Anglers who jig from boats drop a heavy lure deep, lift it hard again and again, and then fight strong fish. They need a right-hand lever drag reel that sits on top of the rod. With the lever back, the spool must run freely. Pushed forward, it sets the drag smoothly, stays where it is put and can be reset in mid-fight. The whole drag range must be adjustable by hand for lighter or heavier line. The handle must not give backward when the rod is lifted.

The reel is held all day, wetted with salt spray and rinsed afterward; it is not dunked. Owners service it themselves. It is a specialist's product, sold in small numbers. The foot must fit existing rods.

| Need | Target or limit |
|---|---|
| Yearly volume | 3,000 |
| Line held | 400 m of 0.35 mm braid |
| Line won per handle turn, full spool | at least 1.0 m |
| Greatest drag, full spool | at least 180 N |
| Hand force when winding against 60 N | at most 120 N |
| Lever travel, free to full | at least 100°, between solid stops |
| Thumb force on the lever at full drag | at most 45 N |
| Long run | 50 m at 60 N without fading |
| Snagged line | broken at up to 250 N without loading the drive |
| Mass | at most 750 g |
| Foot (rod interface) | 60 to 65 mm long, tongues 13 to 16 mm wide, hollow to 12 mm radius |
| Making cost | at most €200 |

**Design reasoning**

**What the line asks of the spool**

400 m of 0.35 mm braid, laid square, fills 400,000 × 0.35² = 49 cm³. A spool with a 19.5 mm arbor and 58.5 mm flanges, about 25 mm wide inside, holds about 58 cm³ when filled to 57 mm. It runs in a 59 mm frame bore. The 0.25 mm gap round the rim is smaller than the line.

I size the drag for 210 N, which gives margin over 180 N. At the rim that is 210 × 29.25 mm = 6.1 Nm.

**Ratio and crank together**

Winning 1.0 m a turn at 57 mm needs at least 5.6:1. With a 103 mm crank, the 120 N hand limit allows at most 7.0:1. I take 76 and 12 teeth, 6.33:1. A 90 mm crank would need 123 N at the hand, before losses.

At module 0.7 the gear centres are 30.8 mm apart. The crank sits below the spool axis, which leaves that axis free for the lever.

**Squeezing the brake without crushing a bearing**

| Choice | Option | Result |
|---|---|---|
| Brake | One rubbing face | 180 N of drag needs 1,560 N of clamping, over the pinion bearing's static rating of about 1,380 N |
| | **Three rubbing faces** | 210 N needs 607 N, still over the 345 N (a quarter of that rating) advised for pure thrust on small ball bearings; a thrust bearing must be worked in behind the pinion |
| Anti-reverse | Roller clutch alone | On the crank shaft, 180 N of drag puts 33 Nm on a clutch rated 17.3 Nm |
| | Pawl alone | Up to about 15° of spool turn before the pawl lands, with a blow at each lift |
| | **Clutch, then pawl** | The clutch holds ordinary pulls; the pawl takes the rest |
| Frame | Die casting | A costly tool for 3,000 a year, and casting alloys anodise poorly |
| | **Forged blank, then machined** | Sound metal and fewer chips than from solid |

Two greased carbon washers turn with the spool. Between them a steel disc turns with the drag plate. With a friction coefficient of 0.15 and a mean radius of 22.5 mm, 607 N gives 3 × 0.15 × 607 × 22.5 = 6.1 Nm.

**From thumb to clamping force**

The lever turns a face cam with a 4.5 mm lead, so 120° lifts a keyed follower 1.5 mm. The follower pushes the preset knob, which pulls the spool shaft toward the crank. The shaft's collar presses five disc springs, a thrust bearing and the spool against the brake.

Of the 1.5 mm, 0.4 mm closes the brake, 0.1 mm takes up end play and 1.0 mm squeezes the springs, to about 715 N as drawn; backing the knob off by 0.16 mm gives 607 N. The springs turn a short stroke into a gradual rise in drag. A separation spring opens the brake again.

At full drag, with friction of 0.1 on cam and washer, the lever needs 607 × (0.72 + 0.59 + 0.74) mm = 1.24 Nm, or 28 N at 44 mm. The two friction terms exceed the cam's 0.72 mm, so the lever stays put. A ball click holds it at low drag.

Turning the knob on its M5 × 0.5 thread shifts the whole range.

**Holding the handle still**

The clutch runs on a hard sleeve on the crank shaft. A line pull of 70 N puts 13 Nm on it, inside its rating. A ratchet on the pinion's spline and a pawl on the side plate take higher loads past the gears. Bronze leaves pinch the ratchet, so it swings the pawl clear in winding and draws it in when the line pulls.

**Breaking off a snag**

A button in the palm plate pushes a 6 mm pin into notches in the spool's hub. A 250 N pull puts 250 × 29.25 / 14 = 522 N on the pin. At 3.6 mm that bends its clip groove at about 150 MPa, under the 205 MPa of 316. The 698 bearing sits under the notches, so this force reaches it with little leverage; its static rating is about 910 N.

**Materials and making**

| Pieces | Material | Process | What it asks of the shape |
|---|---|---|---|
| Frame, side plate | 6061-T6 | forge, age, mill, bore, anodise | round inside corners, stock on the blank |
| Palm plate, lever, lock plate | 6061-T6 | mill, anodise | radii over the cutter's |
| Crank arm | 7075-T6 | mill, anodise | rails round a sunk web |
| Spool, knob, cap, collar, grip stem, core, end caps | 6061-T6 | turn, anodise | walls of 0.7 mm or more |
| Gears, shafts, spindle, cam, follower, drag plate | 420 stainless | turn, hob or mill, harden, grind where needed | reliefs and chamfers |
| Ratchet, pawl | 420 stainless | laser cut, harden | stock thickness |
| Lock button, pawl screw, cap nut | 316 stainless | turn, mill or thread, passivate | a relief or a deeper pilot at threads |
| Pawl leaves | phosphor bronze strip | cut, bend | bend radius of two thicknesses |
| Coil springs | 304 wire | coil | a seat at both ends |
| Lever washer | PTFE sheet | cut | flat ring |
| Clutch sleeve | 100Cr6, chromed | turn, harden, grind | clutch track at 58 HRC |
| Brake disc, click plate | hard 301 strip | laser cut, polish; mill the clicks | flat |
| Foot | 301 strip | cut, press, polish | even 2 mm thickness |
| Friction washers | carbon-phenolic laminate | cut from sheet | flat ring with ears |
| Grip | EVA foam | shape, bond | walls of 3 mm or more |

The arm is 7075 because I estimate about 255 MPa in it at 120 N of hand force, too near the yield of 6061; this is still to be tested.

The bearings, roller clutch, disc springs, pins, O-ring and standard screws are bought in catalogue sizes. Close gaps, shielded bearings, grease and a drain are meant to keep spray in check. Lip seals would add cost and drag on the free spool.

**Building it up**

1. Screw the foot to the frame. Fit the lock to the palm plate, and the plate to the frame.
2. Load the shaft with shim, springs, thrust bearing, spool and circlip. Check the end play.
3. Press the hub bearing into the spool, fit the cross pin, add the brake and slide all this into the frame.
4. Build the drive and pawl into the side plate. Turn the crank shaft until the pinion finds the drag plate's spline, then screw the plate down.
5. Add click plate, lever, cam, follower and knob. Fix the grip to the arm, then fit collar, arm, cap nut and lock plate.

**Check against the brief**

| Target | Verdict |
|---|---|
| 3,000 a year | Not shown: the processes suit it, but machine hours must be worked out |
| 400 m of line | Met: 49 cm³ needed, about 58 available |
| 1.0 m a turn | Met: 1.13 m at 57 mm |
| 180 N drag | To be tested: 210 N by calculation at a friction coefficient of 0.15, but friction, clutch wind-up and the pawl's pivot need samples |
| 120 N hand force | Not shown: 108 N by calculation, about 114 N with 5% gear loss; a thin margin, to be tested, with a lower ratio if it fails |
| Lever travel | Met: 120°, against a pin |
| Free spool | 0.4 mm of brake gap as drawn; spin to be tested |
| Owner service | Met as drawn: removing the knob and four screws opens the brake |
| 45 N thumb force | Met by calculation: 28 N; to be tested |
| 50 m run | To be tested: 3,000 J into about 45 g of steel is 140 K, with no cooling counted; if it fades, the steel must be thicker |
| 250 N snag | Met by calculation with the lever back: the pin and palm plate take the torque, not the gears or clutch |
| 750 g | To be weighed with the clutch on the pinion: 600 to 680 g by estimate as drawn, before that change adds to it |
| Foot | Met: 65 mm long, tongues 13 to 16 mm wide, hollow to 12 mm radius |
| €200 | Not costed; forged blanks, catalogue bearings and the absence of lip seals serve it |
| No backward give | Ordinary pulls: the clutch holds, to be tested. Hard pulls: missed, by an estimated 2.4° of crank before the pawl lands. Before release the clutch must move from the crank shaft to the pinion, where even 280 N of drag, at a friction coefficient of 0.20, puts only 8.2 Nm on its 17.3 Nm rating, and the pawl is left to catch a slip; the reel grows wider and heavier for it |

**What I accept**

- If the friction coefficient is 0.20, the same preset gives 280 N, and the knob must be backed off.
- On the crank shaft, the clutch must wind up enough for the pawl to land before it is overloaded. First samples must show this. The sleeve's flats have 0.08 mm of play a side, which the cap nut's clamping hides only at low torque. The clutch's move to the pinion isn't in the model: a longer pinion with a hard track for the rollers, and the lever, knob and crank set further out, have still to be worked out.
- The pawl's pivot sits 5 mm deep in aluminium, under a pad that thickens the side plate there. At 280 N of drag it bears about 530 N, 1.5 mm out from the mouth of its bore. Without the screw's clamping, that presses the mouth with 530 / (4 × 5) × (4 + 6 × 1.5 / 5) = 154 MPa, where 6061 yields at about 275; in a 2 mm seat it would be about 560 MPa. The screw bends at about 170 MPa, under the 205 MPa of 316. Should the pivot give, the crank can whip back into the hand, so samples must still prove it.
- Winding against 70 N needs 126 N at the hand, and long use at that load will pit gears this small. At 60 N the contact stress is still about 1,400 MPa, so their life stays open: wider or larger gears must be worked out.
- The arm suits fights, not endless winding at 120 N. Its fatigue life at 114 N must be worked out, and the arm thickened if need be.
- The pinion's spline has 0.05 mm of play on each flank.
- The frame keeps under 1 mm of metal beside some screw holes. Samples must show that these threads stand repeated service, or the wall must grow.
- The reel is meant to be splash proof only; a salt spray and rinse test must show it, or seals must follow.

design.py (build123d, millimetres) builds the pieces and their assembly, and ends with product, the parts list, where each made piece names the folder of its shop programs. Its other words: bodies: what moves as one, the first standing still; joins: how the copies of a body hold; joints: a tree, each at 0 in the pose drawn; flexible: thin and springy; stops: copies that meet at the end of a range; loops: pins that close a linkage; couples: gears, screws, belts and cables; followers: pushed along until they touch; springs: their two ends; order: each copy with the way it comes from, and how far; show: about six seconds of the product at work; stands: false if it is held, hung or bolted down; mounted: what a wall, door or bench holds; along: threaded on before the wire is fixed; yearly: how many are made in a year; spec: the ratings, loads, sizes and flows of such a product; tolerances: datums, sizes and fits that matter, by piece. Part 1 of 2:

FILE: design.py
"""Lever drag jigging reel, 6.3:1, right hand.

The reel's own frame: z runs along the spool shaft toward the crank, from the middle of the
spool; x points to the rod's tip and y up, away from the foot. Turned profiles are lists of
(diameter, z) corners, outlines lists of (x, y); a third number rounds that corner.
"""
from math import acos, atan2, copysign, cos, degrees, pi, radians, sin, tan

from build123d import *


def polar(radius, angle):
    return radius * cos(radians(angle)), radius * sin(radians(angle))


PITCH, HEIGHT = 24, 65.5
LEVER_ANGLE, CRANK_ANGLE, GRIP_ANGLE, SLOT_ANGLE = 65, -37.5, -32, 29
FREE, FULL = -80, 40  # the lever's travel from there, forward positive

# Gears
MODULE, PINION_TEETH, GEAR_TEETH, SHIFT, BACKLASH = 0.7, 12, 76, 0.4, 0.04
CENTRES, DROP_ANGLE = MODULE * (PINION_TEETH + GEAR_TEETH) / 2, -72.5
CRANK_AT = polar(CENTRES, DROP_ANGLE)

# Frame
BODY_R, BORE_D, SEAM, RING = 34, 59, 21.5, 13.6  # RING: the rings' inner faces
SEAT_Y = -38.5  # where the foot is screwed on
PEDESTAL = [(20.5, -27), (-20.5, -27), (-12, SEAT_Y), (12, SEAT_Y)]
PEDESTAL_CONE = [(2 * BODY_R, -SEAM), (84, -11.5), (84, -SEAM)]
OPEN_TOP = [(-3.3, -RING, 4.2), (-3.3, 6, 4.2), (3.3, RING, 4.2), (45, RING), (45, -RING)]  # (y, z)
FRONT_WINDOW = [(-31.5, -RING, 4.2), (-31.5, RING, 4.2), (-18, RING, 4.2), (-18, -RING, 4.2)]
REAR_WINDOW = [(-23, -RING, 4.2), (-23, RING, 4.2), (-12, RING, 4.2), (-12, -RING, 4.2)]
TOP_BEVEL, WINDOW_BEVEL = 2.8, 1.6
BADGE_ANGLE, BADGE_R, BADGE_FROM, BADGE_TO = -18, 33, -20, 13  # the flat on the front bar
LOBE_R, LOBE_T, DRAIN_D, DRAIN_AT = 29.5, 2, 2, polar(CENTRES + 26, DROP_ANGLE)  # shuts the back of the gearbox
SIDE_SCREWS = [polar(31.6, a) for a in (2, 70, 145, 213)]
PALM_SCREWS = [polar(31.3, a) for a in (0, 90, 180, 270)]
SCREW_SEAT, SCREW_DEPTH, NOTCH_W = 25.7, 4.5, 5
SPIGOT_D, SPIGOT_H, CAVITY_R = 58.94, 1.5, 28.2

# Side plate
DISC = [(0, SEAM), (2 * BODY_R, SEAM), (2 * BODY_R, 26.5), (59, 30.3), (28, 32.5), (0, 32.5)]
GEARBOX_R, GEARBOX_RIM, GEARBOX_DRAFT, BOSS_R, BOSS_Z = 31, 30.5, 18, 20.7, 42
GEARBOX_ROOF = [(0, 0), (126, 0), (126, 31.2), (94, 35.8), (34, BOSS_Z), (0, BOSS_Z)]
TUBE_Z = 63.5
TUBE = [(0, 33), (28, 33), (28, 41), (24, 44.5), (24, 56), (22.6, 57), (22.6, TUBE_Z), (0, TUBE_Z)]
DISC_FLOOR, GEAR_ROOM_R, GEAR_FLOOR = 28.9, 27.8, 31
BOSS_HOLLOW, HUB_HOLLOW = (15.2, 4.6, 0, 215), (16.6, 7.2, DROP_ANGLE - 135, 270)  # curved slots, for lightness
GEAR_HOLLOWS, HOLLOW_Z, HUB_FLOOR = [(19.5, 13, DROP_ANGLE + a, 25) for a in (100, -125)], 35.5, 33.5  # likewise
POST_R, POST_SPAN = 17.6, 14  # the pawl's post
PINION_BEARING_Z, INNER_BEARING_Z, CLUTCH_Z, OUTER_BEARING_Z = 30.2, 31, 37.3, 58.5
PINION_BEARING, INNER_BEARING, OUTER_BEARING = (7, 22, 7), (10, 22, 6), (10, 19, 5)  # bore, outside, width
CLUTCH, BUSH, BUSH_Z, RELIEF_D = (14, 20, 16), (5, 7, 5), 37.7, 17  # likewise; the bush carries the spool shaft
SEAT, OUTER_SEAT, CLUTCH_SEAT, TUBE_BORE, SEAT_SPARE = 21.99, 18.99, 19.97, 17, 0.1  # M6 for the bearings, R6 for the clutch
RIM_D, RIM_Z = 27.4, 44.3  # the rim under the lever's hub, open where the click plate lies
JOURNAL_D, JOURNAL_Z, SOCKET_D, SOCKET_AF, SOCKET_Z = 11.92, 48.6, 9, 7.3, BUSH_Z + BUSH[2]  # lever outside, follower inside
RING_WIRE, RING_GROOVE, RING_GROOVE_W = 1, 11, 1.1  # for the lever's snap ring, DIN 7993 A12
STOP_R, STOP_D, STOP_Z, STOP_GROOVE, TIGHT = 11, 2.5, 38.8, 2.5, 0.02  # the stop pin, and its interference
STOP_ANGLE = LEVER_ANGLE - (FREE + FULL) / 2 + 180
STOP_AT, LUG_ANGLE = polar(STOP_R, STOP_ANGLE), STOP_ANGLE - 90
CROSS_PIN_D, BALL_D, BALL_BORE, DIMPLE_D = 2.5, 2.5, 2.6, 2  # the balls of both detents drop into dimples
DIMPLE_RISE = ((BALL_D / 2) ** 2 - (DIMPLE_D / 2) ** 2) ** 0.5  # the ball's centre over a dimple's edge

# Palm plate and spool lock
PALM_Z, PALM_FLOOR, PALM_PAD = -34, -32, -26
SCALLOPS, SCALLOP_Z = [(28.4, 6.2, a + 17, 56) for a in (0, 90, 180, 270)], -29.5  # for lightness
PALM = [(0, -SEAM), (2 * BODY_R, -SEAM), (2 * BODY_R, -30), (52, PALM_Z), (0, PALM_Z)]
TAIL, TAIL_T = [(20, -26.5), (-20, -26.5), (0, -50.5, 5)], 5
SHAFT_SOCKET_D, SHAFT_SOCKET_Z, PIN_SLOT, PIN_SLOT_Z = 8, -32.9, (17, 2.6), -31.8
LOCK_ANGLE, LOCK_R, LOCK_TRAVEL, LOCK_SLOT = 160, 19.5, 5.5, 6.1
LOCK_MID, LOCK_RECESS, RECESS_Z = LOCK_R - LOCK_TRAVEL / 2, (23.8, 14.2, 3.1), -33.2  # it guides the button's head
LOCK_Z, LOCK_HEAD_D, LOCK_HEAD_AF, LOCK_HEAD_T = RECESS_Z - 0.1, 18, 14, 2.5  # the head covers the slot at both ends
LOCK_BUTTON = [(0, -LOCK_HEAD_T), (15, -LOCK_HEAD_T), (LOCK_HEAD_D, -0.8), (LOCK_HEAD_D, 0), (6, 0), (6, 7.75), (5, 7.75), (5, 8.5),
               (6, 8.5), (6, 12.4), (5.2, 12.8), (0, 12.8)]
LOCK_RIBS, LOCK_RIB_W, LOCK_RIB_DEEP, DIMPLE_DEEP = (-4, 0, 4), 2, 0.5, 0.7
LOCK_BALL_Y, LOCK_BALL_Z, LOCK_SPRING = 5.2, LOCK_Z + DIMPLE_RISE, (0.35, 2.4, 4.3)  # wire, outside, fitted
LOCK_BALL_AT, LOCK_SPRING_END = (Rot(Z=LOCK_ANGLE) * Pos(LOCK_MID, LOCK_BALL_Y)).position, LOCK_BALL_Z + BALL_D / 2 + LOCK_SPRING[2]

# Foot: 65 x 13 to 22, hollow to R12, for the hoods of a size 22 to 24 reel seat
FOOT_T, FOOT_HOLLOW, FOOT_SCREWS, FOOT_HOLE, FOOT_THREAD = 2, 12, (17, 13), 3.3, 4.8
FOOT_PLAN = [(32.5, -6.5, 1.5), (32.5, 6.5, 1.5), (20, 8, 10), (12, 11, 4),
             (-12, 11, 4), (-20, 8, 10), (-32.5, 6.5, 1.5), (-32.5, -6.5, 1.5),
             (-20, -8, 10), (-12, -11, 4), (12, -11, 4), (20, -8, 10)]
FOOT_PAD, FOOT_KNEE, FOOT_TIP = 12, (20, -2.2), (34, -4.9)  # (x, height of the crest)

# Spool and brake: two washers turn with the spool, a disc between them and the drag plate with the pinion, so three faces rub
FLANGE_D, ARBOR_D = 58.5, 19.5
BRAID_PIN_D, BRAID_PIN_L, BRAID_PIN_Z, SPOOL_BORE = 2, 5, -2, 13  # the line is tied to it
FRICTION_D, FRICTION_BORE, FRICTION_T, BRAKE_DISC_T = 54, 36, 0.8, 1.2
DRUM_FLOOR, DRUM_BORE, DRUM_RIM = 14.8, FRICTION_D + 0.4, 19  # the drum keeps spray off the brake
EARS, EAR_R, EAR_L, EAR_W, EAR_PLAY = 8, 26.8, 7, 3, 0.3  # they key the washers to the drum
BRAKE_DISC_Z = DRUM_FLOOR + FRICTION_T
BRAKE_Z = BRAKE_DISC_Z + BRAKE_DISC_T + FRICTION_T
DISC_WINDOWS = [(14, 6, a - 40, 80) for a in (0, 120, 240)]  # for lightness
THRUST_Z, THRUST_H, RIGHT_BEARING_Z = -9.6, 5, 2
LOCK_HUB_D, LOCK_HUB_Z, LOCK_NOTCHES, LOCK_NOTCH_W, LOCK_NOTCH_R, LOCK_NOTCH_Z = 31, -23.1, 6, 6.4, 13.8, -16
LEFT_BEARING, LEFT_SEAT, SPRING_ROOM = (8, 19, 6), 18.99, 15.4  # it sits under the notches, and bears the lock's force
LEFT_SHOULDER = LOCK_HUB_Z + LEFT_BEARING[2]
SPOOL_BAY = [(FLANGE_D, -13.9), (57, -13.4), (49, -13.1), (49, -12.9), (37.5, -12.6), (37.5, -12.4),
             (ARBOR_D, -12, 2.5), (ARBOR_D, 12, 2.5), (57, 13.4), (FLANGE_D, 13.9)]  # the two fill marks are steps
SPOOL_LEFT = [(SPOOL_BORE, THRUST_Z + THRUST_H), (15.02, THRUST_Z + THRUST_H), (15.02, THRUST_Z + 2.3), (SPRING_ROOM, THRUST_Z + 1.8),
              (SPRING_ROOM, LEFT_SHOULDER), (LEFT_SEAT, LEFT_SHOULDER), (LEFT_SEAT, LOCK_HUB_Z), (LOCK_HUB_D, LOCK_HUB_Z),
              (LOCK_HUB_D, -15), (FLANGE_D, -14.9)]
SPOOL_RIGHT = [(FLANGE_D, DRUM_RIM), (DRUM_BORE, DRUM_RIM), (DRUM_BORE, DRUM_FLOOR), (19, DRUM_FLOOR), (19, 13.4), (15.6, 13.4),
               (14.99, 12.6), (14.99, RIGHT_BEARING_Z), (SPOOL_BORE, RIGHT_BEARING_Z)]
SPOOL = SPOOL_LEFT + SPOOL_BAY + SPOOL_RIGHT
DISCS, DISC_BORE, DISC_D, DISC_T, DISC_H, SQUEEZE = 5, 7.2, 14, 0.8, 1.1, 0.5  # disc springs, and their squeeze as set
SHIM_T, END_PLAY = 0.3, 0.1  # the shim is picked to leave the free spool this play
COLLAR_Z = THRUST_Z - DISCS * DISC_H + SQUEEZE - SHIM_T
CLIP_Z, CROSS_PIN_Z, SHAFT_END = RIGHT_BEARING_Z + 5 + SQUEEZE + END_PLAY, -28.8, 62.5
SPOOL_SHAFT = [(0, -31.2), (7, -31.2), (7.94, -30.5), (7.94, -24.3), (7.97, -24.3), (7.97, COLLAR_Z - 1.2), (12, COLLAR_Z - 1.2),
               (12, COLLAR_Z), (6.96, COLLAR_Z), (6.96, 0.3), (5.97, 0.3), (5.97, CLIP_Z - 0.1),
               (5.7, CLIP_Z - 0.1), (5.7, CLIP_Z + 0.7), (5.97, CLIP_Z + 0.7), (5.97, 12.5), (4.97, 13),
               (4.97, SHAFT_END - 0.4), (4.2, SHAFT_END), (0, SHAFT_END)]
SHAFT_THREAD, PRESET_PITCH = 10, 0.5  # M5 x 0.5
DRAG_HUB, DRAG_HUB_D, DRAG_HEX, DRAG_HEX_TO, DRAG_H, SPLINE_D, SPLINE_L = 3.4, 17.6, 16, -0.4, 3.4, 9, 3.7
DRAG_PLATE = [(12.99, -DRAG_HUB), (DRAG_HUB_D, -DRAG_HUB), (DRAG_HUB_D, 0), (FRICTION_D, 0), (FRICTION_D, 1.2), (28, 1.3),
              (17, DRAG_H), (7, DRAG_H), (7, 1), (10.5, 1), (10.5, 4 - DRAG_HUB), (12.99, 4 - DRAG_HUB)]
DRAG_SPRING = (0.7, 7.6, BRAKE_Z - DRAG_HUB - CLIP_Z - 0.7)  # wire, outside, fitted

# Drive
RATCHET_Z, RATCHET_T, RATCHET_R, RATCHET_ROOT, RATCHET_TEETH = BRAKE_Z + DRAG_H, 1.5, 16, 14.8, 36  # on the pinion's spline
RATCHET_WINDOWS = [(8.8, 4.4, a, 70) for a in (0, 120, 240)]  # for lightness
PINION_Z = RATCHET_Z + RATCHET_T - SPLINE_L
PINION_L, PINION_TIP, PINION_JOURNAL = PINION_BEARING_Z - PINION_Z, MODULE * (PINION_TEETH + 2 + 2 * SHIFT), 6.98
PINION_BORE, PINION_END = 5.2, PINION_L + PINION_BEARING[2]  # it clears the spool shaft
PINION = [(PINION_BORE, 0), (8.4, 0), (SPLINE_D, 0.3), (SPLINE_D, SPLINE_L), (PINION_TIP, SPLINE_L), (PINION_TIP, PINION_L),
          (PINION_JOURNAL, PINION_L), (PINION_JOURNAL, PINION_END - 0.3), (6.6, PINION_END), (PINION_BORE, PINION_END)]
GEAR_Z, GEAR_W, GEAR_WEB, HEX_AF, HEX_PLAY = 23, 6.5, 2.2, 13, 0.08  # the hexagon's turned corners centre the gear
GEAR_HOLES, GEAR_HOLE_D, GEAR_HOLE_R = 6, 14, 16
GEAR_TIP = MODULE * (GEAR_TEETH + 2 - 2 * SHIFT)
MAIN_GEAR = [(12.8, GEAR_W - GEAR_WEB), (47.6, GEAR_W - GEAR_WEB, 1), (47.6, 0), (GEAR_TIP, 0), (GEAR_TIP, GEAR_W),
             (12.8, GEAR_W)]
PINION_ANGLE = DROP_ANGLE + (DROP_ANGLE + 180 - CRANK_ANGLE) * GEAR_TEETH / PINION_TEETH + 180 / PINION_TEETH
# A silent pawl: its leaves pinch the ratchet, which swings it clear in winding and draws it in when the line pulls
NOSE_ANGLE, PAWL_LIFT = 35, 6  # from its pivot, about the pinion; its swing
PAWL_ANGLE = PINION_ANGLE - 5 * 360 / RATCHET_TEETH - NOSE_ANGLE - 1  # its nose faces a tooth
PAWL_R, PAWL_T, PAWL_HEEL, PAWL_EYE, PAWL_Z = 21.5, 2, 3.5, 4.1, RATCHET_Z + RATCHET_T / 2  # PAWL_Z: its middle
NOSE = [(x - PAWL_R, y) for x, y in (polar(17.8, NOSE_ANGLE), polar(RATCHET_ROOT + 0.15, NOSE_ANGLE), polar(16.6, NOSE_ANGLE - 9))]
PAWL = [(*NOSE[0], 1), NOSE[1], (*NOSE[2], 3), (-PAWL_HEEL, 4, 2), (-PAWL_HEEL, -4.5, 3), (PAWL_HEEL, -4.5, 0.8),
        (PAWL_HEEL, 11.9, 1)]  # about its pivot; its tail stops on the side plate's wall
LEAF_T, LEAF_BEND, LEAF_GAP, LEAF_W, LEAF_TIP_W = 0.3, 0.6, PAWL_T + 0.1, 7, 4
LEAF_BACK, LEAF_KINK, LEAF_TIP, LEAF_FREE = PAWL_HEEL + 0.4, -4.3, -9.5, 3  # along the pawl; degrees of preload
LEAF_LEAN = degrees(atan2((LEAF_GAP - RATCHET_T) / 2, LEAF_KINK - LEAF_TIP))
PAWL_ROOM = LEAF_GAP + 2 * LEAF_T + 0.3  # the sprung leaves rub on the ratchet alone
PAWL_FLOOR = PAWL_Z + PAWL_ROOM / 2
PIVOT_D, PIVOT_SUNK, PIVOT_RELIEF, PIVOT_THREAD, PIVOT_TAPPED, PIVOT_HEAD_T, PIVOT_SLOT = 4, 5, 1.1, 3.6, 4.3, 1, (0.8, 0.6)
PIVOT_PAD_R, PIVOT_PAD_ROOT, PIVOT_PAD_Z = 4.5, 19, PAWL_FLOOR + PIVOT_SUNK + PIVOT_TAPPED + 2  # its root lies inside the boss
PAWL_SCREW = [(0, -PAWL_ROOM - PIVOT_HEAD_T), (7, -PAWL_ROOM - PIVOT_HEAD_T), (7, -PAWL_ROOM), (3.98, -PAWL_ROOM), (3.98, PIVOT_SUNK),
              (1.8, PIVOT_SUNK), (1.8, PIVOT_SUNK + PIVOT_RELIEF), (2.5, PIVOT_SUNK + PIVOT_RELIEF), (2.5, PIVOT_SUNK + PIVOT_THREAD - 0.3),
              (1.9, PIVOT_SUNK + PIVOT_THREAD), (0, PIVOT_SUNK + PIVOT_THREAD)]  # M2.5; its shoulder bears the load
WEB_Z, HEX_L, ARM_Z, ARM_T, SQUARE = GEAR_Z + GEAR_W - GEAR_WEB, 2, 68, 5, 7
CRANK_Z = GEAR_Z + GEAR_W - HEX_L
JOURNAL_FROM, SQUARE_FROM, SQUARE_TO = INNER_BEARING_Z - CRANK_Z, ARM_Z - 0.3 - CRANK_Z, ARM_Z + ARM_T - 0.2 - CRANK_Z
FLATS, FLATS_FROM, STUD_PITCH, STUD_FROM, CRANK_L = 8.5, JOURNAL_FROM + INNER_BEARING[2] - 0.4, 0.75, SQUARE_TO + 1.2, SQUARE_TO + 7.2
CRANK_JOURNAL, CRANK_HOLLOW, GEAR_THREAD, PLAY, FLAT_PLAY = 9.99, 38, 8.2, 0.05, 0.08
RACE_Z = INNER_BEARING_Z + INNER_BEARING[2]
CHROME = 0.01  # with it the race comes to 14 h6
RACE_D, RACE_L, RACE_END = CLUTCH[0] - 0.005 - 2 * CHROME, OUTER_BEARING_Z - RACE_Z, CLUTCH_Z + CLUTCH[2] - RACE_Z
RACE = [(0, 0), (13, 0), (RACE_D, 0.9), (RACE_D, RACE_END), (12.5, RACE_END + 0.8), (12.5, RACE_L), (0, RACE_L)]  # between the bearings
CRANK_SHAFT = [(0, 0), (14, 0), (14.6, 0.3), (14.6, HEX_L), (17, HEX_L), (17, HEX_L + 1), (12.5, HEX_L + 1),
               (12.5, JOURNAL_FROM), (CRANK_JOURNAL, JOURNAL_FROM), (CRANK_JOURNAL, SQUARE_FROM), (9.6, SQUARE_FROM),
               (9.6, SQUARE_TO), (5, SQUARE_TO), (5, STUD_FROM), (6, STUD_FROM), (6, CRANK_L - 0.4), (5.2, CRANK_L),
               (0, CRANK_L)]
COLLAR = [(10.05, 0), (12.5, 0), (12.5, 0.5), (22, 0.5), (22, 1.5), (19.5, ARM_Z - TUBE_Z), (10.05, ARM_Z - TUBE_Z)]

# Lever, cam and preset
CLICK_T, CLICK_HUB_R, CLICK_R, CLICK_FROM, CLICK_BALL_R, CLICK_STEP, CLICK_DEEP = 2, 8.8, 17, 13.9, 15.2, 5, 0.55
CLICK_SPRING, FREE_AT = (0.45, 2.4, 6.8), polar(CLICK_BALL_R, LEVER_ANGLE - FREE)  # a dimple holds the lever at free
WASHER_T, WASHER_D, WASHER_BORE = 0.5, 2 * CLICK_HUB_R, 12.1
LEVER_Z = BOSS_Z + CLICK_T + WASHER_T
BALL_Z = BOSS_Z + CLICK_T + ((BALL_D / 2) ** 2 - CLICK_DEEP**2) ** 0.5
BALL_HOLE = BALL_Z + BALL_D / 2 + CLICK_SPRING[2] - LEVER_Z
HUB_D, HUB_H, HUB_BORE, LIP_T, LIP_BORE = 26.8, 14.5, 22.5, 2.2, 12
BLADE_T, BLADE_BLEND, BLADE_TOP = 6.4, 3.2, 11.5
BLADE = [(10, 0), (21, 0, 6), (31, -3.5, 6), (35, -8.5, 6), (39.5, -10.5, 2.2), (40, -15.5, 2), (42.5, -18, 2),
         (49.3, -18, 2), (48.3, 0.5, 4), (32, 7.5, 6), (15.5, 10.2, 3), (HUB_D / 2 + 0.1, BLADE_TOP), (10, BLADE_TOP)]  # (x, z)
BLADE_BEVELS = [((18, 3.2, 7), (35.6, 3.2, -1), (32, 1, 7.5)), ((35.6, 3.2, -1), (49, 3.2, -2), (32, 1, 7.5))]
RIBS, RIB_W, RIB_DEEP, RIB_FROM, RIB_TO = (41.5, 44, 46.5), 1.5, 0.6, -15.5, 3
CAM_D, CAM_AF, CAM_BASE, CAM_MID, CAM_BORE, CAM_GAP, CAM_LEAD = 17, 15.2, 2.9, 4.2, 9.1, 3, 4.5
CAM_Z, CAM_RECESS, RAMP_R = LEVER_Z + LIP_T, (13.2, 2.1), 7.2  # the recess hoops the snap ring
RING_Z = CAM_Z + RING_GROOVE_W / 2
FOLLOWER_Z = CAM_Z + CAM_MID - CAM_LEAD * (FREE + FULL) / 720 + 0.04  # the crowns of its lugs
KEY_PLAY, STEM_L = 0.2, 7.2  # the stem has two flats, so it fits only as its two lugs need
KEY_D = SOCKET_D - KEY_PLAY
FOLLOWER_D, LUG_W, LUG_H, LUG_CROWN, CUP_FLOOR, CUP_RIM = 17.6, 3, 2.1, 4, 4, 8.4

FOLLOWER = [(5.1, -STEM_L), (KEY_D - 0.6, -STEM_L), (KEY_D, 0.3 - STEM_L), (KEY_D, 0), (2 * RAMP_R, 0), (2 * RAMP_R, LUG_H),
            (FOLLOWER_D, 3.5), (FOLLOWER_D, CUP_RIM), (15.8, CUP_RIM), (15.2, CUP_RIM - 0.8), (15.2, CUP_FLOOR, 0.5), (5.1, CUP_FLOOR)]
KNOB_Z, KNOB_D, KNOB_H, CAP_D, CAP_Z = FOLLOWER_Z + CUP_FLOOR, 27.4, 11.5, 24, 8.8
KNURLS, KNURL_MODULE, KNURL_HELIX, KNURL_FROM, KNURL_TO = 57, 0.4, -31, 6, 10.5

KNOB = [(5, 0), (14.2, 0), (15, 0.4), (15, 1.1), (12.8, 1.1), (12.8, 3.1), (15, 3.1), (15, 5.2), (25.3, 5.2), (25.3, KNURL_FROM),
        (KNOB_D, KNURL_FROM), (KNOB_D, KNURL_TO), (26.2, KNOB_H), (CAP_D, KNOB_H), (CAP_D, 8), (5, 8)]
CAP_T, COIN_W, COIN_D, COIN_DEEP = 2.8, 2, 63, 1.4
CAP = [(0, -0.8), (14, -0.8), (14, 0), (CAP_D - 0.8, 0), (CAP_D, 0.4), (CAP_D, CAP_T - 0.3), (CAP_D - 0.6, CAP_T),
       (0, CAP_T)]

# Crank arm and grip
CRANK_R, ARM_DROP, ARM_END_R, ARM_BOSS_D, ARM_BOSS_H = 103, 12.5, 7.5, 12, 0.8
ARM_KINK, ARM_SLOPE, ARM_LAG, ARM_BEVEL = 52, 33, 3, 0.35  # the top's kinks lie further out, which thickens the slope; the bevel's rise a mm
ARM = [(-15, 5, 0.4), (-6, 11.5, 0.4), (24, 11.8, 0.4), (ARM_KINK, 11.2, 4), (ARM_KINK + ARM_LAG, 11, 4), (ARM_KINK + ARM_SLOPE, 8.8, 4),
       (ARM_KINK + ARM_SLOPE + ARM_LAG, 8.5, 4), (CRANK_R - 6, 7.6, 0.4), (CRANK_R, 7.4, 0.4)]  # x, half width, bevel
ARM_RECESS_D, ARM_RECESS = 12.2, 1  # for the spindle's washer
WEB_W, WEB_FLARE, WEB_RISE, WEB_R = 8.8, 3, 3, 3.4  # both faces are hollowed between the rails
WEB_TOP = [(41, 0), (ARM_KINK + ARM_LAG, 2.3), (77, 2), (ARM_KINK + ARM_SLOPE + ARM_LAG, 0)]  # (x, depth)
WEB_UNDER = [(41, 0), (ARM_KINK, 1.6), (75, 1.6), (ARM_KINK + ARM_SLOPE, 0)]
ARM_WINDOWS = [[(42.5, 4, 1.6), (52.5, 4, 1.6), (60.5, -4, 1.6), (53, -4, 1.6)],
               [(59, 4, 2), (71.5, 4, 2), (79, -4, 2), (66, -4, 2)]]
LOCK_PLATE_T, LOCK_PLATE_BEVEL, LOCK_SCREWS = 2, 0.6, [(-10.7, 0), (24.2, 0)]
NUT_AF, NUT_HEX, NUT_THREAD = 11, 4.7, 8.2  # M6 x 0.75 for an 11 spanner
LOCK_PLATE = [(-15, -4.5, 4), (-6.5, -12, 12), (10, -13, 40), (26, -9.5, 6), (29.5, 0, 10),
              (26, 9.5, 6), (10, 13, 40), (-6.5, 12, 12), (-15, 4.5, 4)]
CAP_NUT = [(0, 0), (11, 0), (12.2, 0.4), (12.2, NUT_HEX - 0.4), (10.5, NUT_HEX), (10.5, 8.6), (6.4, 11), (0, 11)]
SPINDLE_Z, STEM_Z, GRIP_Z, GRIP_TILT = ARM_Z - ARM_DROP + ARM_T + ARM_BOSS_H, 63.5, 119.5, 10
STEM_SHOULDER, STEM_END, STEM_BORE, SPINDLE_THREAD, ROOT_THREAD = 50.6, 58, 8, 7, 6.1
STEM_WAIST = (5.5, 38.3)
STEM = [(10.99, 0), (12.4, 0), (13.4, 3.5), (13.4, 6.5, 1.5), (11.2, 8.5, 1.6), (11.2, 36, 3), (16, STEM_WAIST[1]), (16, 41),
        (14, STEM_SHOULDER), (10.7, STEM_SHOULDER), (10.7, STEM_SHOULDER + 1.5), (12, STEM_SHOULDER + 1.5),
        (12, STEM_END - 0.6), (10.8, STEM_END), (8.99, STEM_END), (8.99, STEM_END - 3), (STEM_BORE, STEM_END - 3), (STEM_BORE, 3.4),
        (9.4, 3.4), (9.4, 3), (10.99, 3)]
SPINDLE_STEP = STEM_Z - SPINDLE_Z
SPINDLE_L = SPINDLE_STEP + STEM_END + 0.2
SPINDLE = [(0, -4.6), (8.6, -4.6), (9.2, -4.3), (9.2, 0), (11.4, 0), (11.4, 1.8), (8.2, 1.8), (8.2, SPINDLE_STEP),
           (6.99, SPINDLE_STEP), (6.99, 6), (6, SPINDLE_L - 3.5), (4.99, SPINDLE_L - 3.5), (4.99, SPINDLE_L),
           (0, SPINDLE_L)]  # a square keys it to the arm
FOAM_FROM, FOAM_TO, FOAM_END_D, FOAM_D, CORE_D, FOAM_HOLE = -57.5, 25, 24.4, 39.4, 18, 15.5
CORE_BORE, CORE_WEB, CAP_THREAD, SEAT_D = 15, (-8.5, 10.5), 7, 16  # the bores end in M16 x 1
CORE_SEAT, CAP_BORE = GRIP_Z - STEM_Z - STEM_SHOULDER, (12.5, 7.2)
END_CAP = [(CAP_BORE[0], -6), (14.8, -6), (16, -5.4), (16, -1.5), (14.7, -1.5), (14.7, 0), (24, 0), (24, 1.2), (23, 1.2), (23, 2.4),
           (21.8, 2.4), (16.4, 8.6, 1.5), (0, 9.6), (0, CAP_BORE[1]), CAP_BORE]


def shape(corners, plane=Plane.XY):
    with BuildSketch(plane) as sketch:
        Polygon(*[c[:2] for c in corners], align=None)
        for x, y, radius in (c for c in corners if len(c) == 3):
            fillet(sketch.vertices().sort_by_distance((x, y))[0], radius)
    return sketch.sketch


def half(profile):
    return shape([(d / 2, *rest) for d, *rest in profile], Plane.XZ)


def turned(profile):
    with BuildPart() as part:
        revolve(half(profile))
    return part.part


def ring(bore, outside, height):
    return turned([(bore, 0), (outside, 0), (outside, height), (bore, height)])


def pocket(sketch, z0, z1):
    """Cuts a sketch out of the open part between two heights."""
    extrude(Pos(Z=z0) * sketch, z1 - z0, dir=(0, 0, 1), mode=Mode.SUBTRACT)


def disc(d, *places):
    with BuildSketch() as sketch:
        with Locations(*places or [(0, 0)]):
            Circle(d / 2)
    return sketch.sketch


def tapped(d, pitch, z, depth, *places):
    """A blind thread from a face at z, and its pilot hole, two pitches deeper."""
    pocket(disc(d, *places), z, z + depth)
    pocket(disc(d - pitch, *places), z, z + depth + copysign(2 * pitch, depth))


def hexagon(across, corner=0):
    return shape([(*polar(across / 3**0.5, 60 * k), corner)[:3 if corner else 2] for k in range(6)])


def square(across):
    return shape([polar(across / 2**0.5, 45 + 90 * k) for k in range(4)])


def flatted(d, across):
    with BuildSketch() as sketch:
        Circle(d / 2)
        Rectangle(2 * d, across, mode=Mode.INTERSECT)
    return sketch.sketch


def arc_slot(radius, width, start, span):
    with BuildSketch() as sketch:
        SlotArc(Edge.make_circle(radius, start_angle=start, end_angle=start + span), width)
    return sketch.sketch


def notches():
    """Open recesses for the heads of the side plate's screws."""
    with BuildSketch() as sketch:
        for x, y in SIDE_SCREWS:
            SlotCenterPoint((1.1 * x, 1.1 * y), (x, y), NOTCH_W)
    return sketch.sketch


def flanks(teeth, shift, tip_d, thinner):
    """Three points on each involute flank, all round the wheel; a tooth stands on +x."""
    pitch = MODULE * teeth / 2
    base, root = pitch * cos(radians(20)), pitch - MODULE * (1.25 - shift)
    involute = lambda r: tan(a := acos(min(1, base / r))) - a
    width = (MODULE * (pi / 2 + 2 * shift * tan(radians(20))) - thinner) / (2 * pitch) + involute(pitch)
    radii = (root, (root + tip_d / 2) / 2, tip_d / 2)
    return [[polar(r, 360 * k / teeth + side * degrees(width - involute(r))) for r in radii[::-side]]
            for k in range(teeth) for side in (-1, 1)]


def toothed(teeth, shift, tip_d):
    sides = flanks(teeth, shift, tip_d + 0.1, BACKLASH)
    with BuildSketch() as sketch:
        with BuildLine():
            for flank, following in zip(sides, sides[1:] + sides[:1]):
                ThreePointArc(*flank)
                Line(flank[-1], following[0])
        make_face()
    return sketch.sketch


SPLINE = [p for flank in flanks(PINION_TEETH, SHIFT + 0.15, SPLINE_D + 0.2, -0.03) for p in flank]  # 0.05 clear of each flank


def frame_outline():
    with BuildSketch() as sketch:
        Circle(BODY_R)
        add(shape(PEDESTAL))
        fillet([v for v in sketch.vertices() if SEAT_Y + 1 < v.Y < -20], 8)
    return sketch.sketch


def lobe_outline():
    with BuildSketch() as sketch:
        with Locations(Rot(Z=DROP_ANGLE + 180)):
            Circle(BODY_R)
        with Locations(Pos(CRANK_AT) * Rot(Z=DROP_ANGLE + 180)):
            Circle(LOBE_R)
        offset(amount=8)
        offset(amount=-8)
    return sketch.sketch


def foot_holes():
    return [(i * FOOT_SCREWS[0] / 2, k * FOOT_SCREWS[1] / 2) for i in (-1, 1) for k in (-1, 1)]


def make_frame():
    with BuildPart() as frame:
        extrude(frame_outline(), SEAM, both=True)
        for opening, start, end, bevel in ((OPEN_TOP, -40, 40, TOP_BEVEL), (FRONT_WINDOW, 0, 40, WINDOW_BEVEL),
                                           (REAR_WINDOW, -40, 0, WINDOW_BEVEL)):
            before = frame.part
            extrude(shape(opening, Plane.YZ.offset(start)), end - start, dir=(1, 0, 0), mode=Mode.SUBTRACT)
            chamfer([e for e in frame.edges(Select.NEW) if before.shell().distance_to(e @ 0.5) < 0.01], bevel)
        revolve(half(PEDESTAL_CONE), mode=Mode.SUBTRACT)
        badge = shape([(BADGE_R, BADGE_FROM, 3.2), (40, BADGE_FROM), (40, BADGE_TO), (BADGE_R, BADGE_TO, 3.2)], Plane.XZ)
        extrude(Rot(Z=BADGE_ANGLE) * badge, 12, both=True, mode=Mode.SUBTRACT)
        extrude(Pos(Z=SEAM) * lobe_outline(), -LOBE_T)
        pocket(disc(BORE_D), -SEAM, SEAM)
        pocket(disc(DRAIN_D, DRAIN_AT), SEAM - LOBE_T, SEAM)
        tapped(2.5, 0.45, SEAM, -SCREW_DEPTH, *SIDE_SCREWS)
        tapped(2, 0.4, -SEAM, SCREW_DEPTH, *PALM_SCREWS)
        for d, depth in ((3, FOOT_THREAD), (2.5, FOOT_THREAD + 0.8)):
            extrude(Plane.XZ.offset(-SEAT_Y) * disc(d, *foot_holes()), -depth, mode=Mode.SUBTRACT)
    return frame.part


def gearbox_outline(upper=BOSS_R, lower=GEARBOX_R):
    """Circles about both shafts, and the tangents between them."""
    lean = degrees(acos((upper - lower) / CENTRES))
    with BuildSketch() as sketch:
        Circle(upper)
        add(disc(2 * lower, CRANK_AT))
        ends = [Vector(polar(r, DROP_ANGLE + side * lean)) + centre
                for r, side, centre in ((upper, 1, (0, 0)), (upper, -1, (0, 0)), (lower, -1, CRANK_AT), (lower, 1, CRANK_AT))]
        Polygon(*ends, align=None)
    return sketch.sketch


PIVOT_AT = polar(PAWL_R, PAWL_ANGLE)


def cavity():
    """The side plate's hollow, round the post that carries the pawl."""
    with BuildSketch() as sketch:
        Circle(CAVITY_R)
        Polygon((0, 0), *[polar(40, PAWL_ANGLE + a) for a in (-POST_SPAN, POST_SPAN)], align=None, mode=Mode.SUBTRACT)
        Circle(POST_R)
        fillet([v for v in sketch.vertices() if v.Y > POST_R * 0.9 and Vector(v).length > POST_R + 1], 3.2)
    return sketch.sketch


def pivot_pad():
    """It thickens the side plate over the pawl's pivot, and runs into the boss."""
    with BuildSketch() as sketch:
        with Locations(Rot(Z=PAWL_ANGLE + 180)):
            Circle(PIVOT_PAD_ROOT)
        with Locations(Pos(PIVOT_AT) * Rot(Z=PAWL_ANGLE + 180)):
            Circle(PIVOT_PAD_R)
        offset(amount=3)
        offset(amount=-3)
    return sketch.sketch


def hollows():
    """Each with the height of its floor."""
    return [(Pos(CRANK_AT) * arc_slot(*HUB_HOLLOW), HUB_FLOOR), *[(Pos(CRANK_AT) * arc_slot(*h), HOLLOW_Z) for h in GEAR_HOLLOWS],
            (arc_slot(*BOSS_HOLLOW), HOLLOW_Z)]


def click_outline():
    """A hub with a wide sector, whose flanks the side plate's rim keys."""
    with BuildSketch() as sketch:
        Circle(CLICK_R)
        Polygon((0, 0), *[polar(30, a) for a in (5, 85, 165)], align=None, mode=Mode.INTERSECT)
        Circle(CLICK_HUB_R)
        fillet([v for v in sketch.vertices() if v.Y > 0 and Vector(v).length < CLICK_HUB_R + 1], 1)
    return sketch.sketch


def rim_outline():
    return disc(RIM_D) - offset(click_outline(), 0.1)


def socket(play=0):
    with BuildSketch() as sketch:
        add(flatted(SOCKET_D - play, SOCKET_AF - play))
        fillet(sketch.vertices(), 1.6)
    return sketch.sketch


def make_side_plate():
    rim = rim_outline()
    with BuildPart() as plate:
        extrude(Pos(Z=SEAM) * gearbox_outline(), GEARBOX_RIM - SEAM)
        extrude(Pos(Z=GEARBOX_RIM) * gearbox_outline(), BOSS_Z - GEARBOX_RIM + 1, taper=GEARBOX_DRAFT)
        revolve(half(GEARBOX_ROOF), mode=Mode.INTERSECT)
        revolve(half(DISC))
        extrude(Pos(Z=GEARBOX_RIM) * pivot_pad(), PIVOT_PAD_Z - GEARBOX_RIM)
        add(Pos(CRANK_AT) * turned(TUBE))
        extrude(Pos(Z=SEAM) * disc(SPIGOT_D), -SPIGOT_H)
        extrude(Pos(Z=BOSS_Z) * rim, RIM_Z - BOSS_Z)
        extrude(Pos(Z=BOSS_Z) * disc(JOURNAL_D), JOURNAL_Z - BOSS_Z)
        pocket(disc(LIP_BORE) - disc(RING_GROOVE), CAM_Z, CAM_Z + RING_GROOVE_W)
        pocket(Rot(Z=LUG_ANGLE) * socket(), SOCKET_Z, JOURNAL_Z)
        pocket(disc(STOP_D - TIGHT, STOP_AT), STOP_Z - 0.5, RIM_Z)
        pocket(disc(2 * CAVITY_R), 0, PAWL_FLOOR)
        pocket(cavity(), 0, DISC_FLOOR)
        pocket(disc(2 * GEAR_ROOM_R, CRANK_AT), 0, GEAR_FLOOR)
        for hollow, floor in hollows():
            pocket(hollow, 0, floor)
        pocket(disc(PIVOT_D, PIVOT_AT), 0, PAWL_FLOOR + PIVOT_SUNK)
        tapped(2.5, 0.45, PAWL_FLOOR + PIVOT_SUNK, PIVOT_TAPPED, PIVOT_AT)
        pocket(disc(SEAT), 0, PINION_BEARING_Z + PINION_BEARING[2])
        pocket(disc(RELIEF_D), 0, BUSH_Z)
        pocket(disc(BUSH[1]), 0, SOCKET_Z)
        pocket(disc(SEAT, CRANK_AT), 0, RACE_Z)
        pocket(disc(CLUTCH_SEAT, CRANK_AT), 0, CLUTCH_Z + CLUTCH[2])
        pocket(disc(TUBE_BORE, CRANK_AT), 0, TUBE_Z)
        pocket(disc(OUTER_SEAT, CRANK_AT), OUTER_BEARING_Z - SEAT_SPARE, TUBE_Z)
        pocket(notches(), SCREW_SEAT, GEARBOX_RIM)
        pocket(disc(2.7, *SIDE_SCREWS), SEAM, SCREW_SEAT)
    return plate.part


def palm_outline():
    with BuildSketch() as sketch:
        Circle(BODY_R)
        add(shape(TAIL))
        fillet([v for v in sketch.vertices() if -35 < v.Y < -20], 6)
    return sketch.sketch


def palm_room():
    """The hollow round the pad that carries the shaft's socket and the lock."""
    with BuildSketch() as sketch:
        Circle(CAVITY_R)
        with Locations(polar(15, LOCK_ANGLE)):
            SlotCenterToCenter(30, 15, rotation=LOCK_ANGLE, mode=Mode.SUBTRACT)
        Circle(10.3, mode=Mode.SUBTRACT)
        fillet([v for v in sketch.vertices() if v.X < 0], 4.2)
    return sketch.sketch


def slot(length, width, at=(0, 0), angle=0):
    with BuildSketch() as sketch:
        with Locations(at):
            SlotOverall(length, width, rotation=angle)
    return sketch.sketch


def lock_slot():
    return slot(LOCK_TRAVEL + LOCK_SLOT, LOCK_SLOT, polar(LOCK_MID, LOCK_ANGLE), LOCK_ANGLE)


def lock_recess():
    with BuildSketch() as sketch:
        with Locations(polar(LOCK_MID, LOCK_ANGLE)):
            RectangleRounded(*LOCK_RECESS, rotation=LOCK_ANGLE)
    return sketch.sketch


def pin_slot():
    return slot(*PIN_SLOT, angle=LOCK_ANGLE + 90)


def make_palm_plate():
    with BuildPart() as plate:
        revolve(half(PALM))
        extrude(Pos(Z=-SEAM) * palm_outline(), -TAIL_T)
        extrude(Pos(Z=-SEAM) * disc(SPIGOT_D), SPIGOT_H)
        pocket(disc(2 * CAVITY_R), PALM_PAD, 0)
        pocket(palm_room(), PALM_FLOOR, 0)
        for scallop in SCALLOPS:
            pocket(arc_slot(*scallop), SCALLOP_Z, 0)
        pocket(disc(SHAFT_SOCKET_D), SHAFT_SOCKET_Z, 0)
        pocket(pin_slot(), PIN_SLOT_Z, 0)
        pocket(lock_slot(), PALM_Z, 0)
        pocket(lock_recess(), PALM_Z, RECESS_Z)
        pocket(disc(BALL_BORE, LOCK_BALL_AT), PALM_Z, LOCK_SPRING_END)
        pocket(disc(4, *PALM_SCREWS), PALM_Z, -SCREW_SEAT)
        pocket(disc(2.2, *PALM_SCREWS), -SCREW_SEAT, -SEAM)
    return plate.part


def foot_skin(depth):
    """All that lies under the foot's top (depth 0) or underside: a flat pad and two hollow tongues."""
    radius, lean = FOOT_HOLLOW + FOOT_T - depth, 0.2 * depth
    stations = [(FOOT_PAD - lean, 0, 0), (FOOT_KNEE[0] - lean, FOOT_KNEE[1], 1), (FOOT_TIP[0], FOOT_TIP[1], 1)]
    sections = []
    for x, crest, curved in [(-x, *rest) for x, *rest in stations[::-1]] + stations:
        top, sag = crest - depth, curved * 12**2 / (2 * radius)
        with BuildSketch(Plane.YZ.offset(x)) as section:
            with BuildLine():
                Bezier((-12, top - sag), (0, top + sag), (12, top - sag))
                Polyline((12, top - sag), (12, -20), (-12, -20), (-12, top - sag))
            make_face()
        sections.append(section.sketch.face())
    return Solid.make_loft([s.outer_wire() for s in sections], ruled=True)


def make_foot():
    with BuildPart() as foot:
        extrude(shape(FOOT_PLAN), 15, both=True)
        add(foot_skin(0), mode=Mode.INTERSECT)
        add(foot_skin(FOOT_T), mode=Mode.SUBTRACT)
        pocket(disc(FOOT_HOLE, *foot_holes()), -3, 0)
    return foot.part


def lock_notch():
    return slot(10 + LOCK_NOTCH_W, LOCK_NOTCH_W, (LOCK_NOTCH_R + 5, 0))


def ears(play=0):
    with BuildSketch() as sketch:
        with PolarLocations(EAR_R, EARS):
            SlotOverall(EAR_L - play, EAR_W - play, rotation=90)
    return sketch.sketch


def make_spool():
    with BuildPart() as spool:
        revolve(half(SPOOL))
        for k in range(LOCK_NOTCHES):
            pocket(Rot(Z=360 * k / LOCK_NOTCHES) * lock_notch(), LOCK_HUB_Z, LOCK_NOTCH_Z)
        pocket(ears(), DRUM_FLOOR, DRUM_RIM)
        extrude(Plane.YZ * disc(BRAID_PIN_D, (0, BRAID_PIN_Z)), ARBOR_D / 2, mode=Mode.SUBTRACT)
    return spool.part

def friction_outline():
    return disc(FRICTION_D) + ears(EAR_PLAY) - disc(FRICTION_BORE)


def make_friction_washer():
    with BuildPart() as washer:
        extrude(friction_outline(), FRICTION_T)
    return washer.part


def brake_disc_outline():
    return disc(FRICTION_D) - hexagon(DRAG_HEX + 0.2, 1) - [arc_slot(*window) for window in DISC_WINDOWS]


def make_brake_disc():
    with BuildPart() as plate:
        extrude(brake_disc_outline(), BRAKE_DISC_T)
    return plate.part

def make_spool_shaft():
    with BuildPart() as shaft:
        revolve(half(SPOOL_SHAFT))
        with Locations((0, 0, CROSS_PIN_Z)):
            Cylinder(CROSS_PIN_D / 2, 10, rotation=(90, 0, 0), mode=Mode.SUBTRACT)
    return shaft.part


def make_drag_plate():
    with BuildPart() as plate:
        revolve(half(DRAG_PLATE))
        pocket(disc(DRAG_HUB_D + 2) - hexagon(DRAG_HEX), -DRAG_HUB, DRAG_HEX_TO)
        pocket(shape(SPLINE), 0, DRAG_H)
    return plate.part


def make_pinion():
    with BuildPart() as pinion:
        extrude(toothed(PINION_TEETH, SHIFT, PINION_TIP), PINION_END)
        revolve(half(PINION), mode=Mode.INTERSECT)
    return pinion.part


def gear_holes():
    return [polar(GEAR_HOLE_R, 360 * (k + 0.5) / GEAR_HOLES) for k in range(GEAR_HOLES)]


def make_main_gear():
    with BuildPart() as gear:
        extrude(toothed(GEAR_TEETH, -SHIFT, GEAR_TIP), GEAR_W)
        revolve(half(MAIN_GEAR), mode=Mode.INTERSECT)
        pocket(hexagon(HEX_AF, 1), 0, GEAR_W)
        pocket(disc(GEAR_HOLE_D, *gear_holes()), 0, GEAR_W)
    return gear.part


def ratchet_outline():
    teeth = shape([polar(r, 360 * k / RATCHET_TEETH + a) for k in range(RATCHET_TEETH)
                   for r, a in ((RATCHET_ROOT, 0), (RATCHET_R, 0), (RATCHET_R, 1.5))])
    return teeth - [arc_slot(*window) for window in RATCHET_WINDOWS]


def make_ratchet():
    with BuildPart() as ratchet:
        extrude(ratchet_outline(), RATCHET_T)
        pocket(shape(SPLINE), 0, RATCHET_T)
    return ratchet.part


def make_pawl():
    with BuildPart() as pawl:
        extrude(shape(PAWL), PAWL_T / 2, both=True)
        pocket(disc(PAWL_EYE), -PAWL_T, PAWL_T)
    return pawl.part


def make_pawl_leaves():
    """A strip folded round the pawl's heel; both ends lean in on the ratchet."""
    def side(out):
        z, corner = LEAF_GAP / 2 + out, LEAF_BEND + out
        return [(LEAF_BACK + out, 0), (LEAF_BACK + out, z, corner), (LEAF_KINK, z, corner), (LEAF_TIP, RATCHET_T / 2 + out)]
    plan = [(LEAF_BACK + 1, LEAF_W / 2), (LEAF_KINK - 1, LEAF_W / 2), (LEAF_TIP, LEAF_TIP_W / 2)]
    with BuildPart() as leaves:
        extrude(shape(side(0) + side(LEAF_T)[::-1], Plane.XZ), LEAF_W, both=True)
        mirror(about=Plane.XY)
        extrude(shape(plan + [(x, -y) for x, y in plan[::-1]]), PAWL_T, both=True, mode=Mode.INTERSECT)
        pocket(disc(PAWL_EYE), -PAWL_T, PAWL_T)
    return leaves.part


def make_pawl_screw():
    with BuildPart() as screw:
        revolve(half(PAWL_SCREW))
        pocket(slot(10, PIVOT_SLOT[0]), PAWL_SCREW[0][1], PAWL_SCREW[0][1] + PIVOT_SLOT[1])
    return screw.part


def make_crank_shaft():
    with BuildPart() as shaft:
        revolve(half(CRANK_SHAFT))
        pocket(disc(16) - hexagon(HEX_AF - HEX_PLAY), 0, HEX_L)
        pocket(disc(16) - flatted(15, FLATS), FLATS_FROM, SQUARE_FROM)
        pocket(disc(16) - square(SQUARE - PLAY), SQUARE_FROM, SQUARE_TO)
        tapped(5, 0.8, 0, GEAR_THREAD)
        pocket(disc(4.2), 0, CRANK_HOLLOW)
    return shaft.part


def race_bore():
    return flatted(CRANK_JOURNAL + 2 * PLAY, FLATS + 2 * FLAT_PLAY)


def make_clutch_sleeve():
    with BuildPart() as sleeve:
        revolve(half(RACE))
        pocket(race_bore(), 0, RACE_L)
    return sleeve.part


def click_angles():
    return range(LEVER_ANGLE - FULL, LEVER_ANGLE - FREE - CLICK_STEP, CLICK_STEP)


def make_click_plate():
    with BuildPart() as plate:
        extrude(click_outline(), CLICK_T)
        pocket(disc(WASHER_BORE) + disc(DIMPLE_D, FREE_AT), 0, CLICK_T)
        groove = [(0, CLICK_T - CLICK_DEEP), (1, CLICK_T + 1 - CLICK_DEEP), (-1, CLICK_T + 1 - CLICK_DEEP)]
        for angle in click_angles():
            extrude(Rot(Z=angle) * shape(groove, Plane.YZ.offset(CLICK_FROM)), 4, dir=(*polar(1, angle), 0), mode=Mode.SUBTRACT)
    return plate.part


def cam_outline(play=0):
    return flatted(CAM_D + play, CAM_AF + play)


def stop_groove():
    """Its ends meet the stop pin at free and at full."""
    spare = degrees(0.3 / STOP_R)
    return arc_slot(STOP_R, STOP_D + 0.6, STOP_ANGLE - LEVER_ANGLE + FREE + spare, FULL - FREE - 2 * spare)


def make_lever():
    """One half is built, and mirrored."""
    with BuildPart() as facets:
        Box(110, BLADE_T + 1, 50)
        for a, b, c in (map(Vector, corners) for corners in BLADE_BEVELS):
            split(bisect_by=Plane(a, z_dir=(b - a).cross(c - a)), keep=Keep.BOTTOM)
    with BuildPart() as root:
        Box(HUB_D, BLADE_T, HUB_H, align=(Align.MIN, Align.CENTER, Align.MIN))
        add(facets.part, mode=Mode.SUBTRACT)
        extrude(disc(HUB_D), HUB_H)
        fillet([e for e in root.edges(Select.NEW) if e.center().Y > 0], BLADE_BLEND)
        extrude(shape(BLADE, Plane.XZ), HUB_D, both=True, mode=Mode.INTERSECT)
    with BuildPart() as lever:
        extrude(shape(BLADE, Plane.XZ), BLADE_T / 2, both=True)
        add(facets.part, mode=Mode.SUBTRACT)
        add(root.part)
        for x in RIBS:
            rib = slot(RIB_TO - RIB_FROM, RIB_W, (x, (RIB_FROM + RIB_TO) / 2), 90)
            extrude(Plane.XZ.offset(RIB_DEEP - BLADE_T / 2) * rib, -1, mode=Mode.SUBTRACT)
        split(bisect_by=Plane.XZ, keep=Keep.BOTTOM)
        mirror(about=Plane.XZ)
        extrude(disc(HUB_D), HUB_H)
        chamfer(lever.edges().sort_by(Axis.Z)[-1], 0.6)
        pocket(disc(HUB_BORE), LIP_T + CAM_BASE, HUB_H)
        pocket(cam_outline(0.1), LIP_T, HUB_H)
        pocket(disc(LIP_BORE), 0, HUB_H)
        pocket(stop_groove(), 0, STOP_GROOVE)
        pocket(disc(BALL_BORE, (CLICK_BALL_R, 0)), 0, BALL_HOLE)
    return lever.part


def make_cam():
    """Two helical ramps, which rise anticlockwise; their middles lie on the y axis."""
    with BuildPart() as ramp:
        start = CAM_MID - CAM_LEAD / 4
        with BuildLine() as path:
            Helix(CAM_LEAD, CAM_LEAD / 2, 6, center=(0, 0, start))
        sweep(shape([(4, start - 3), (RAMP_R, start - 3), (RAMP_R, start), (4, start)], Plane.XZ), path.line, is_frenet=True)
        split(bisect_by=Plane.XZ.offset(-CAM_GAP / 2), keep=Keep.BOTTOM)
        split(bisect_by=Plane.XY.offset(CAM_BASE - 0.1))
    with BuildPart() as cam:
        extrude(cam_outline(), CAM_BASE)
        add([ramp.part, Rot(Z=180) * ramp.part])
        pocket(disc(CAM_BORE), 0, 10)
        pocket(disc(CAM_RECESS[0]), 0, CAM_RECESS[1])
    return cam.part


def make_follower():
    with BuildPart() as follower:
        with BuildSketch(Plane.YZ):
            with Locations((0, LUG_CROWN)):
                Circle(LUG_CROWN)
            Rectangle(LUG_W, 2 * LUG_H, mode=Mode.INTERSECT)
        extrude(amount=12, both=True)
        extrude(Pos(Z=LUG_H) * disc(24), 10)
        extrude(socket(KEY_PLAY), STEM_L, both=True)
        revolve(half(FOLLOWER), mode=Mode.INTERSECT)
    return follower.part


def make_knob():
    """Its slanted serration is a fine helical toothing."""
    lean, length = radians(KNURL_HELIX), KNOB_H - KNURL_FROM
    radius = KNURLS * KNURL_MODULE / 2 / cos(lean)
    gap = [(radius + h, side * (pi * KNURL_MODULE / 4 + h * tan(radians(20))) / cos(lean))
           for h, side in ((-1.25 * KNURL_MODULE, -1), (0.5, -1), (0.5, 1), (-1.25 * KNURL_MODULE, 1))]
    groove = Solid.extrude_linear_with_rotation(shape(gap).face(), (0, 0, 0), (0, 0, length), degrees(length * tan(lean) / radius))
    with BuildPart() as knob:
        revolve(half(KNOB))
        with Locations(Pos(Z=KNURL_FROM)), PolarLocations(0, KNURLS, 180 / KNURLS):
            add(groove, mode=Mode.SUBTRACT)
    return knob.part


def make_knob_cap():
    with BuildPart() as cap:
        revolve(half(CAP))
        with Locations((0, 0, CAP_T - COIN_DEEP + COIN_D / 2)):
            Cylinder(COIN_D / 2, COIN_W, rotation=(90, 0, 0), mode=Mode.SUBTRACT)
    return cap.part


def arm_faces(x):
    """The heights of its underside and its top."""
    return [rise - ARM_DROP * min(1, max(0, x - ARM_KINK - lag) / ARM_SLOPE) for rise, lag in ((0, 0), (ARM_T, ARM_LAG))]


def make_arm():
    with BuildPart() as arm:
        for x, w, bevel in ARM:
            z, top = arm_faces(x)
            edge = top - ARM_BEVEL * bevel
            add(shape([(-w, z), (w, z), (w, edge), (w - bevel, top), (bevel - w, top), (-w, edge)], Plane.YZ.offset(x)))
        loft(ruled=True)
        for face, (stations, out) in enumerate(((WEB_UNDER, -1), (WEB_TOP, 1))):
            for x, depth in stations:
                floor = arm_faces(x)[face] - out * depth
                side = [(WEB_W / 2, floor, WEB_R), (WEB_W / 2 + WEB_FLARE, floor + out * WEB_RISE)]
                add(shape(side + [(-y, *rest) for y, *rest in side[::-1]], Plane.YZ.offset(x)))
            loft(ruled=True, mode=Mode.SUBTRACT)
        with Locations((CRANK_R, 0, -ARM_DROP)):
            Cylinder(ARM_END_R, ARM_T, align=(Align.CENTER, Align.CENTER, Align.MIN))
            Cylinder(ARM_BOSS_D / 2, ARM_T + ARM_BOSS_H, align=(Align.CENTER, Align.CENTER, Align.MIN))
        for opening in (*map(shape, ARM_WINDOWS), square(SQUARE), Pos(CRANK_R, 0) * square(SQUARE), disc(2, *LOCK_SCREWS)):
            pocket(opening, -ARM_DROP, ARM_T)
        pocket(disc(ARM_RECESS_D, (CRANK_R, 0)), -ARM_DROP, ARM_RECESS - ARM_DROP)
    return arm.part


def lock_plate_outline():
    return shape(LOCK_PLATE) - hexagon(NUT_AF + 0.2, 1.05) - disc(2.2, *LOCK_SCREWS)


def make_lock_plate():
    with BuildPart() as plate:
        extrude(lock_plate_outline(), LOCK_PLATE_T)
        chamfer(plate.faces().sort_by(Axis.Z)[-1].outer_wire().edges(), LOCK_PLATE_BEVEL)
    return plate.part


def make_cap_nut():
    with BuildPart() as nut:
        extrude(hexagon(NUT_AF), CAP_NUT[-1][1])
        revolve(half(CAP_NUT), mode=Mode.INTERSECT)
        tapped(6, STUD_PITCH, 0, NUT_THREAD)
    return nut.part


def make_spindle():
    with BuildPart() as spindle:
        revolve(half(SPINDLE))
        pocket(disc(12) - square(SQUARE - PLAY), SPINDLE[0][1], 0)
        tapped(5, 0.8, SPINDLE[0][1], ROOT_THREAD)
        tapped(3, 0.5, SPINDLE_L, -SPINDLE_THREAD)
    return spindle.part
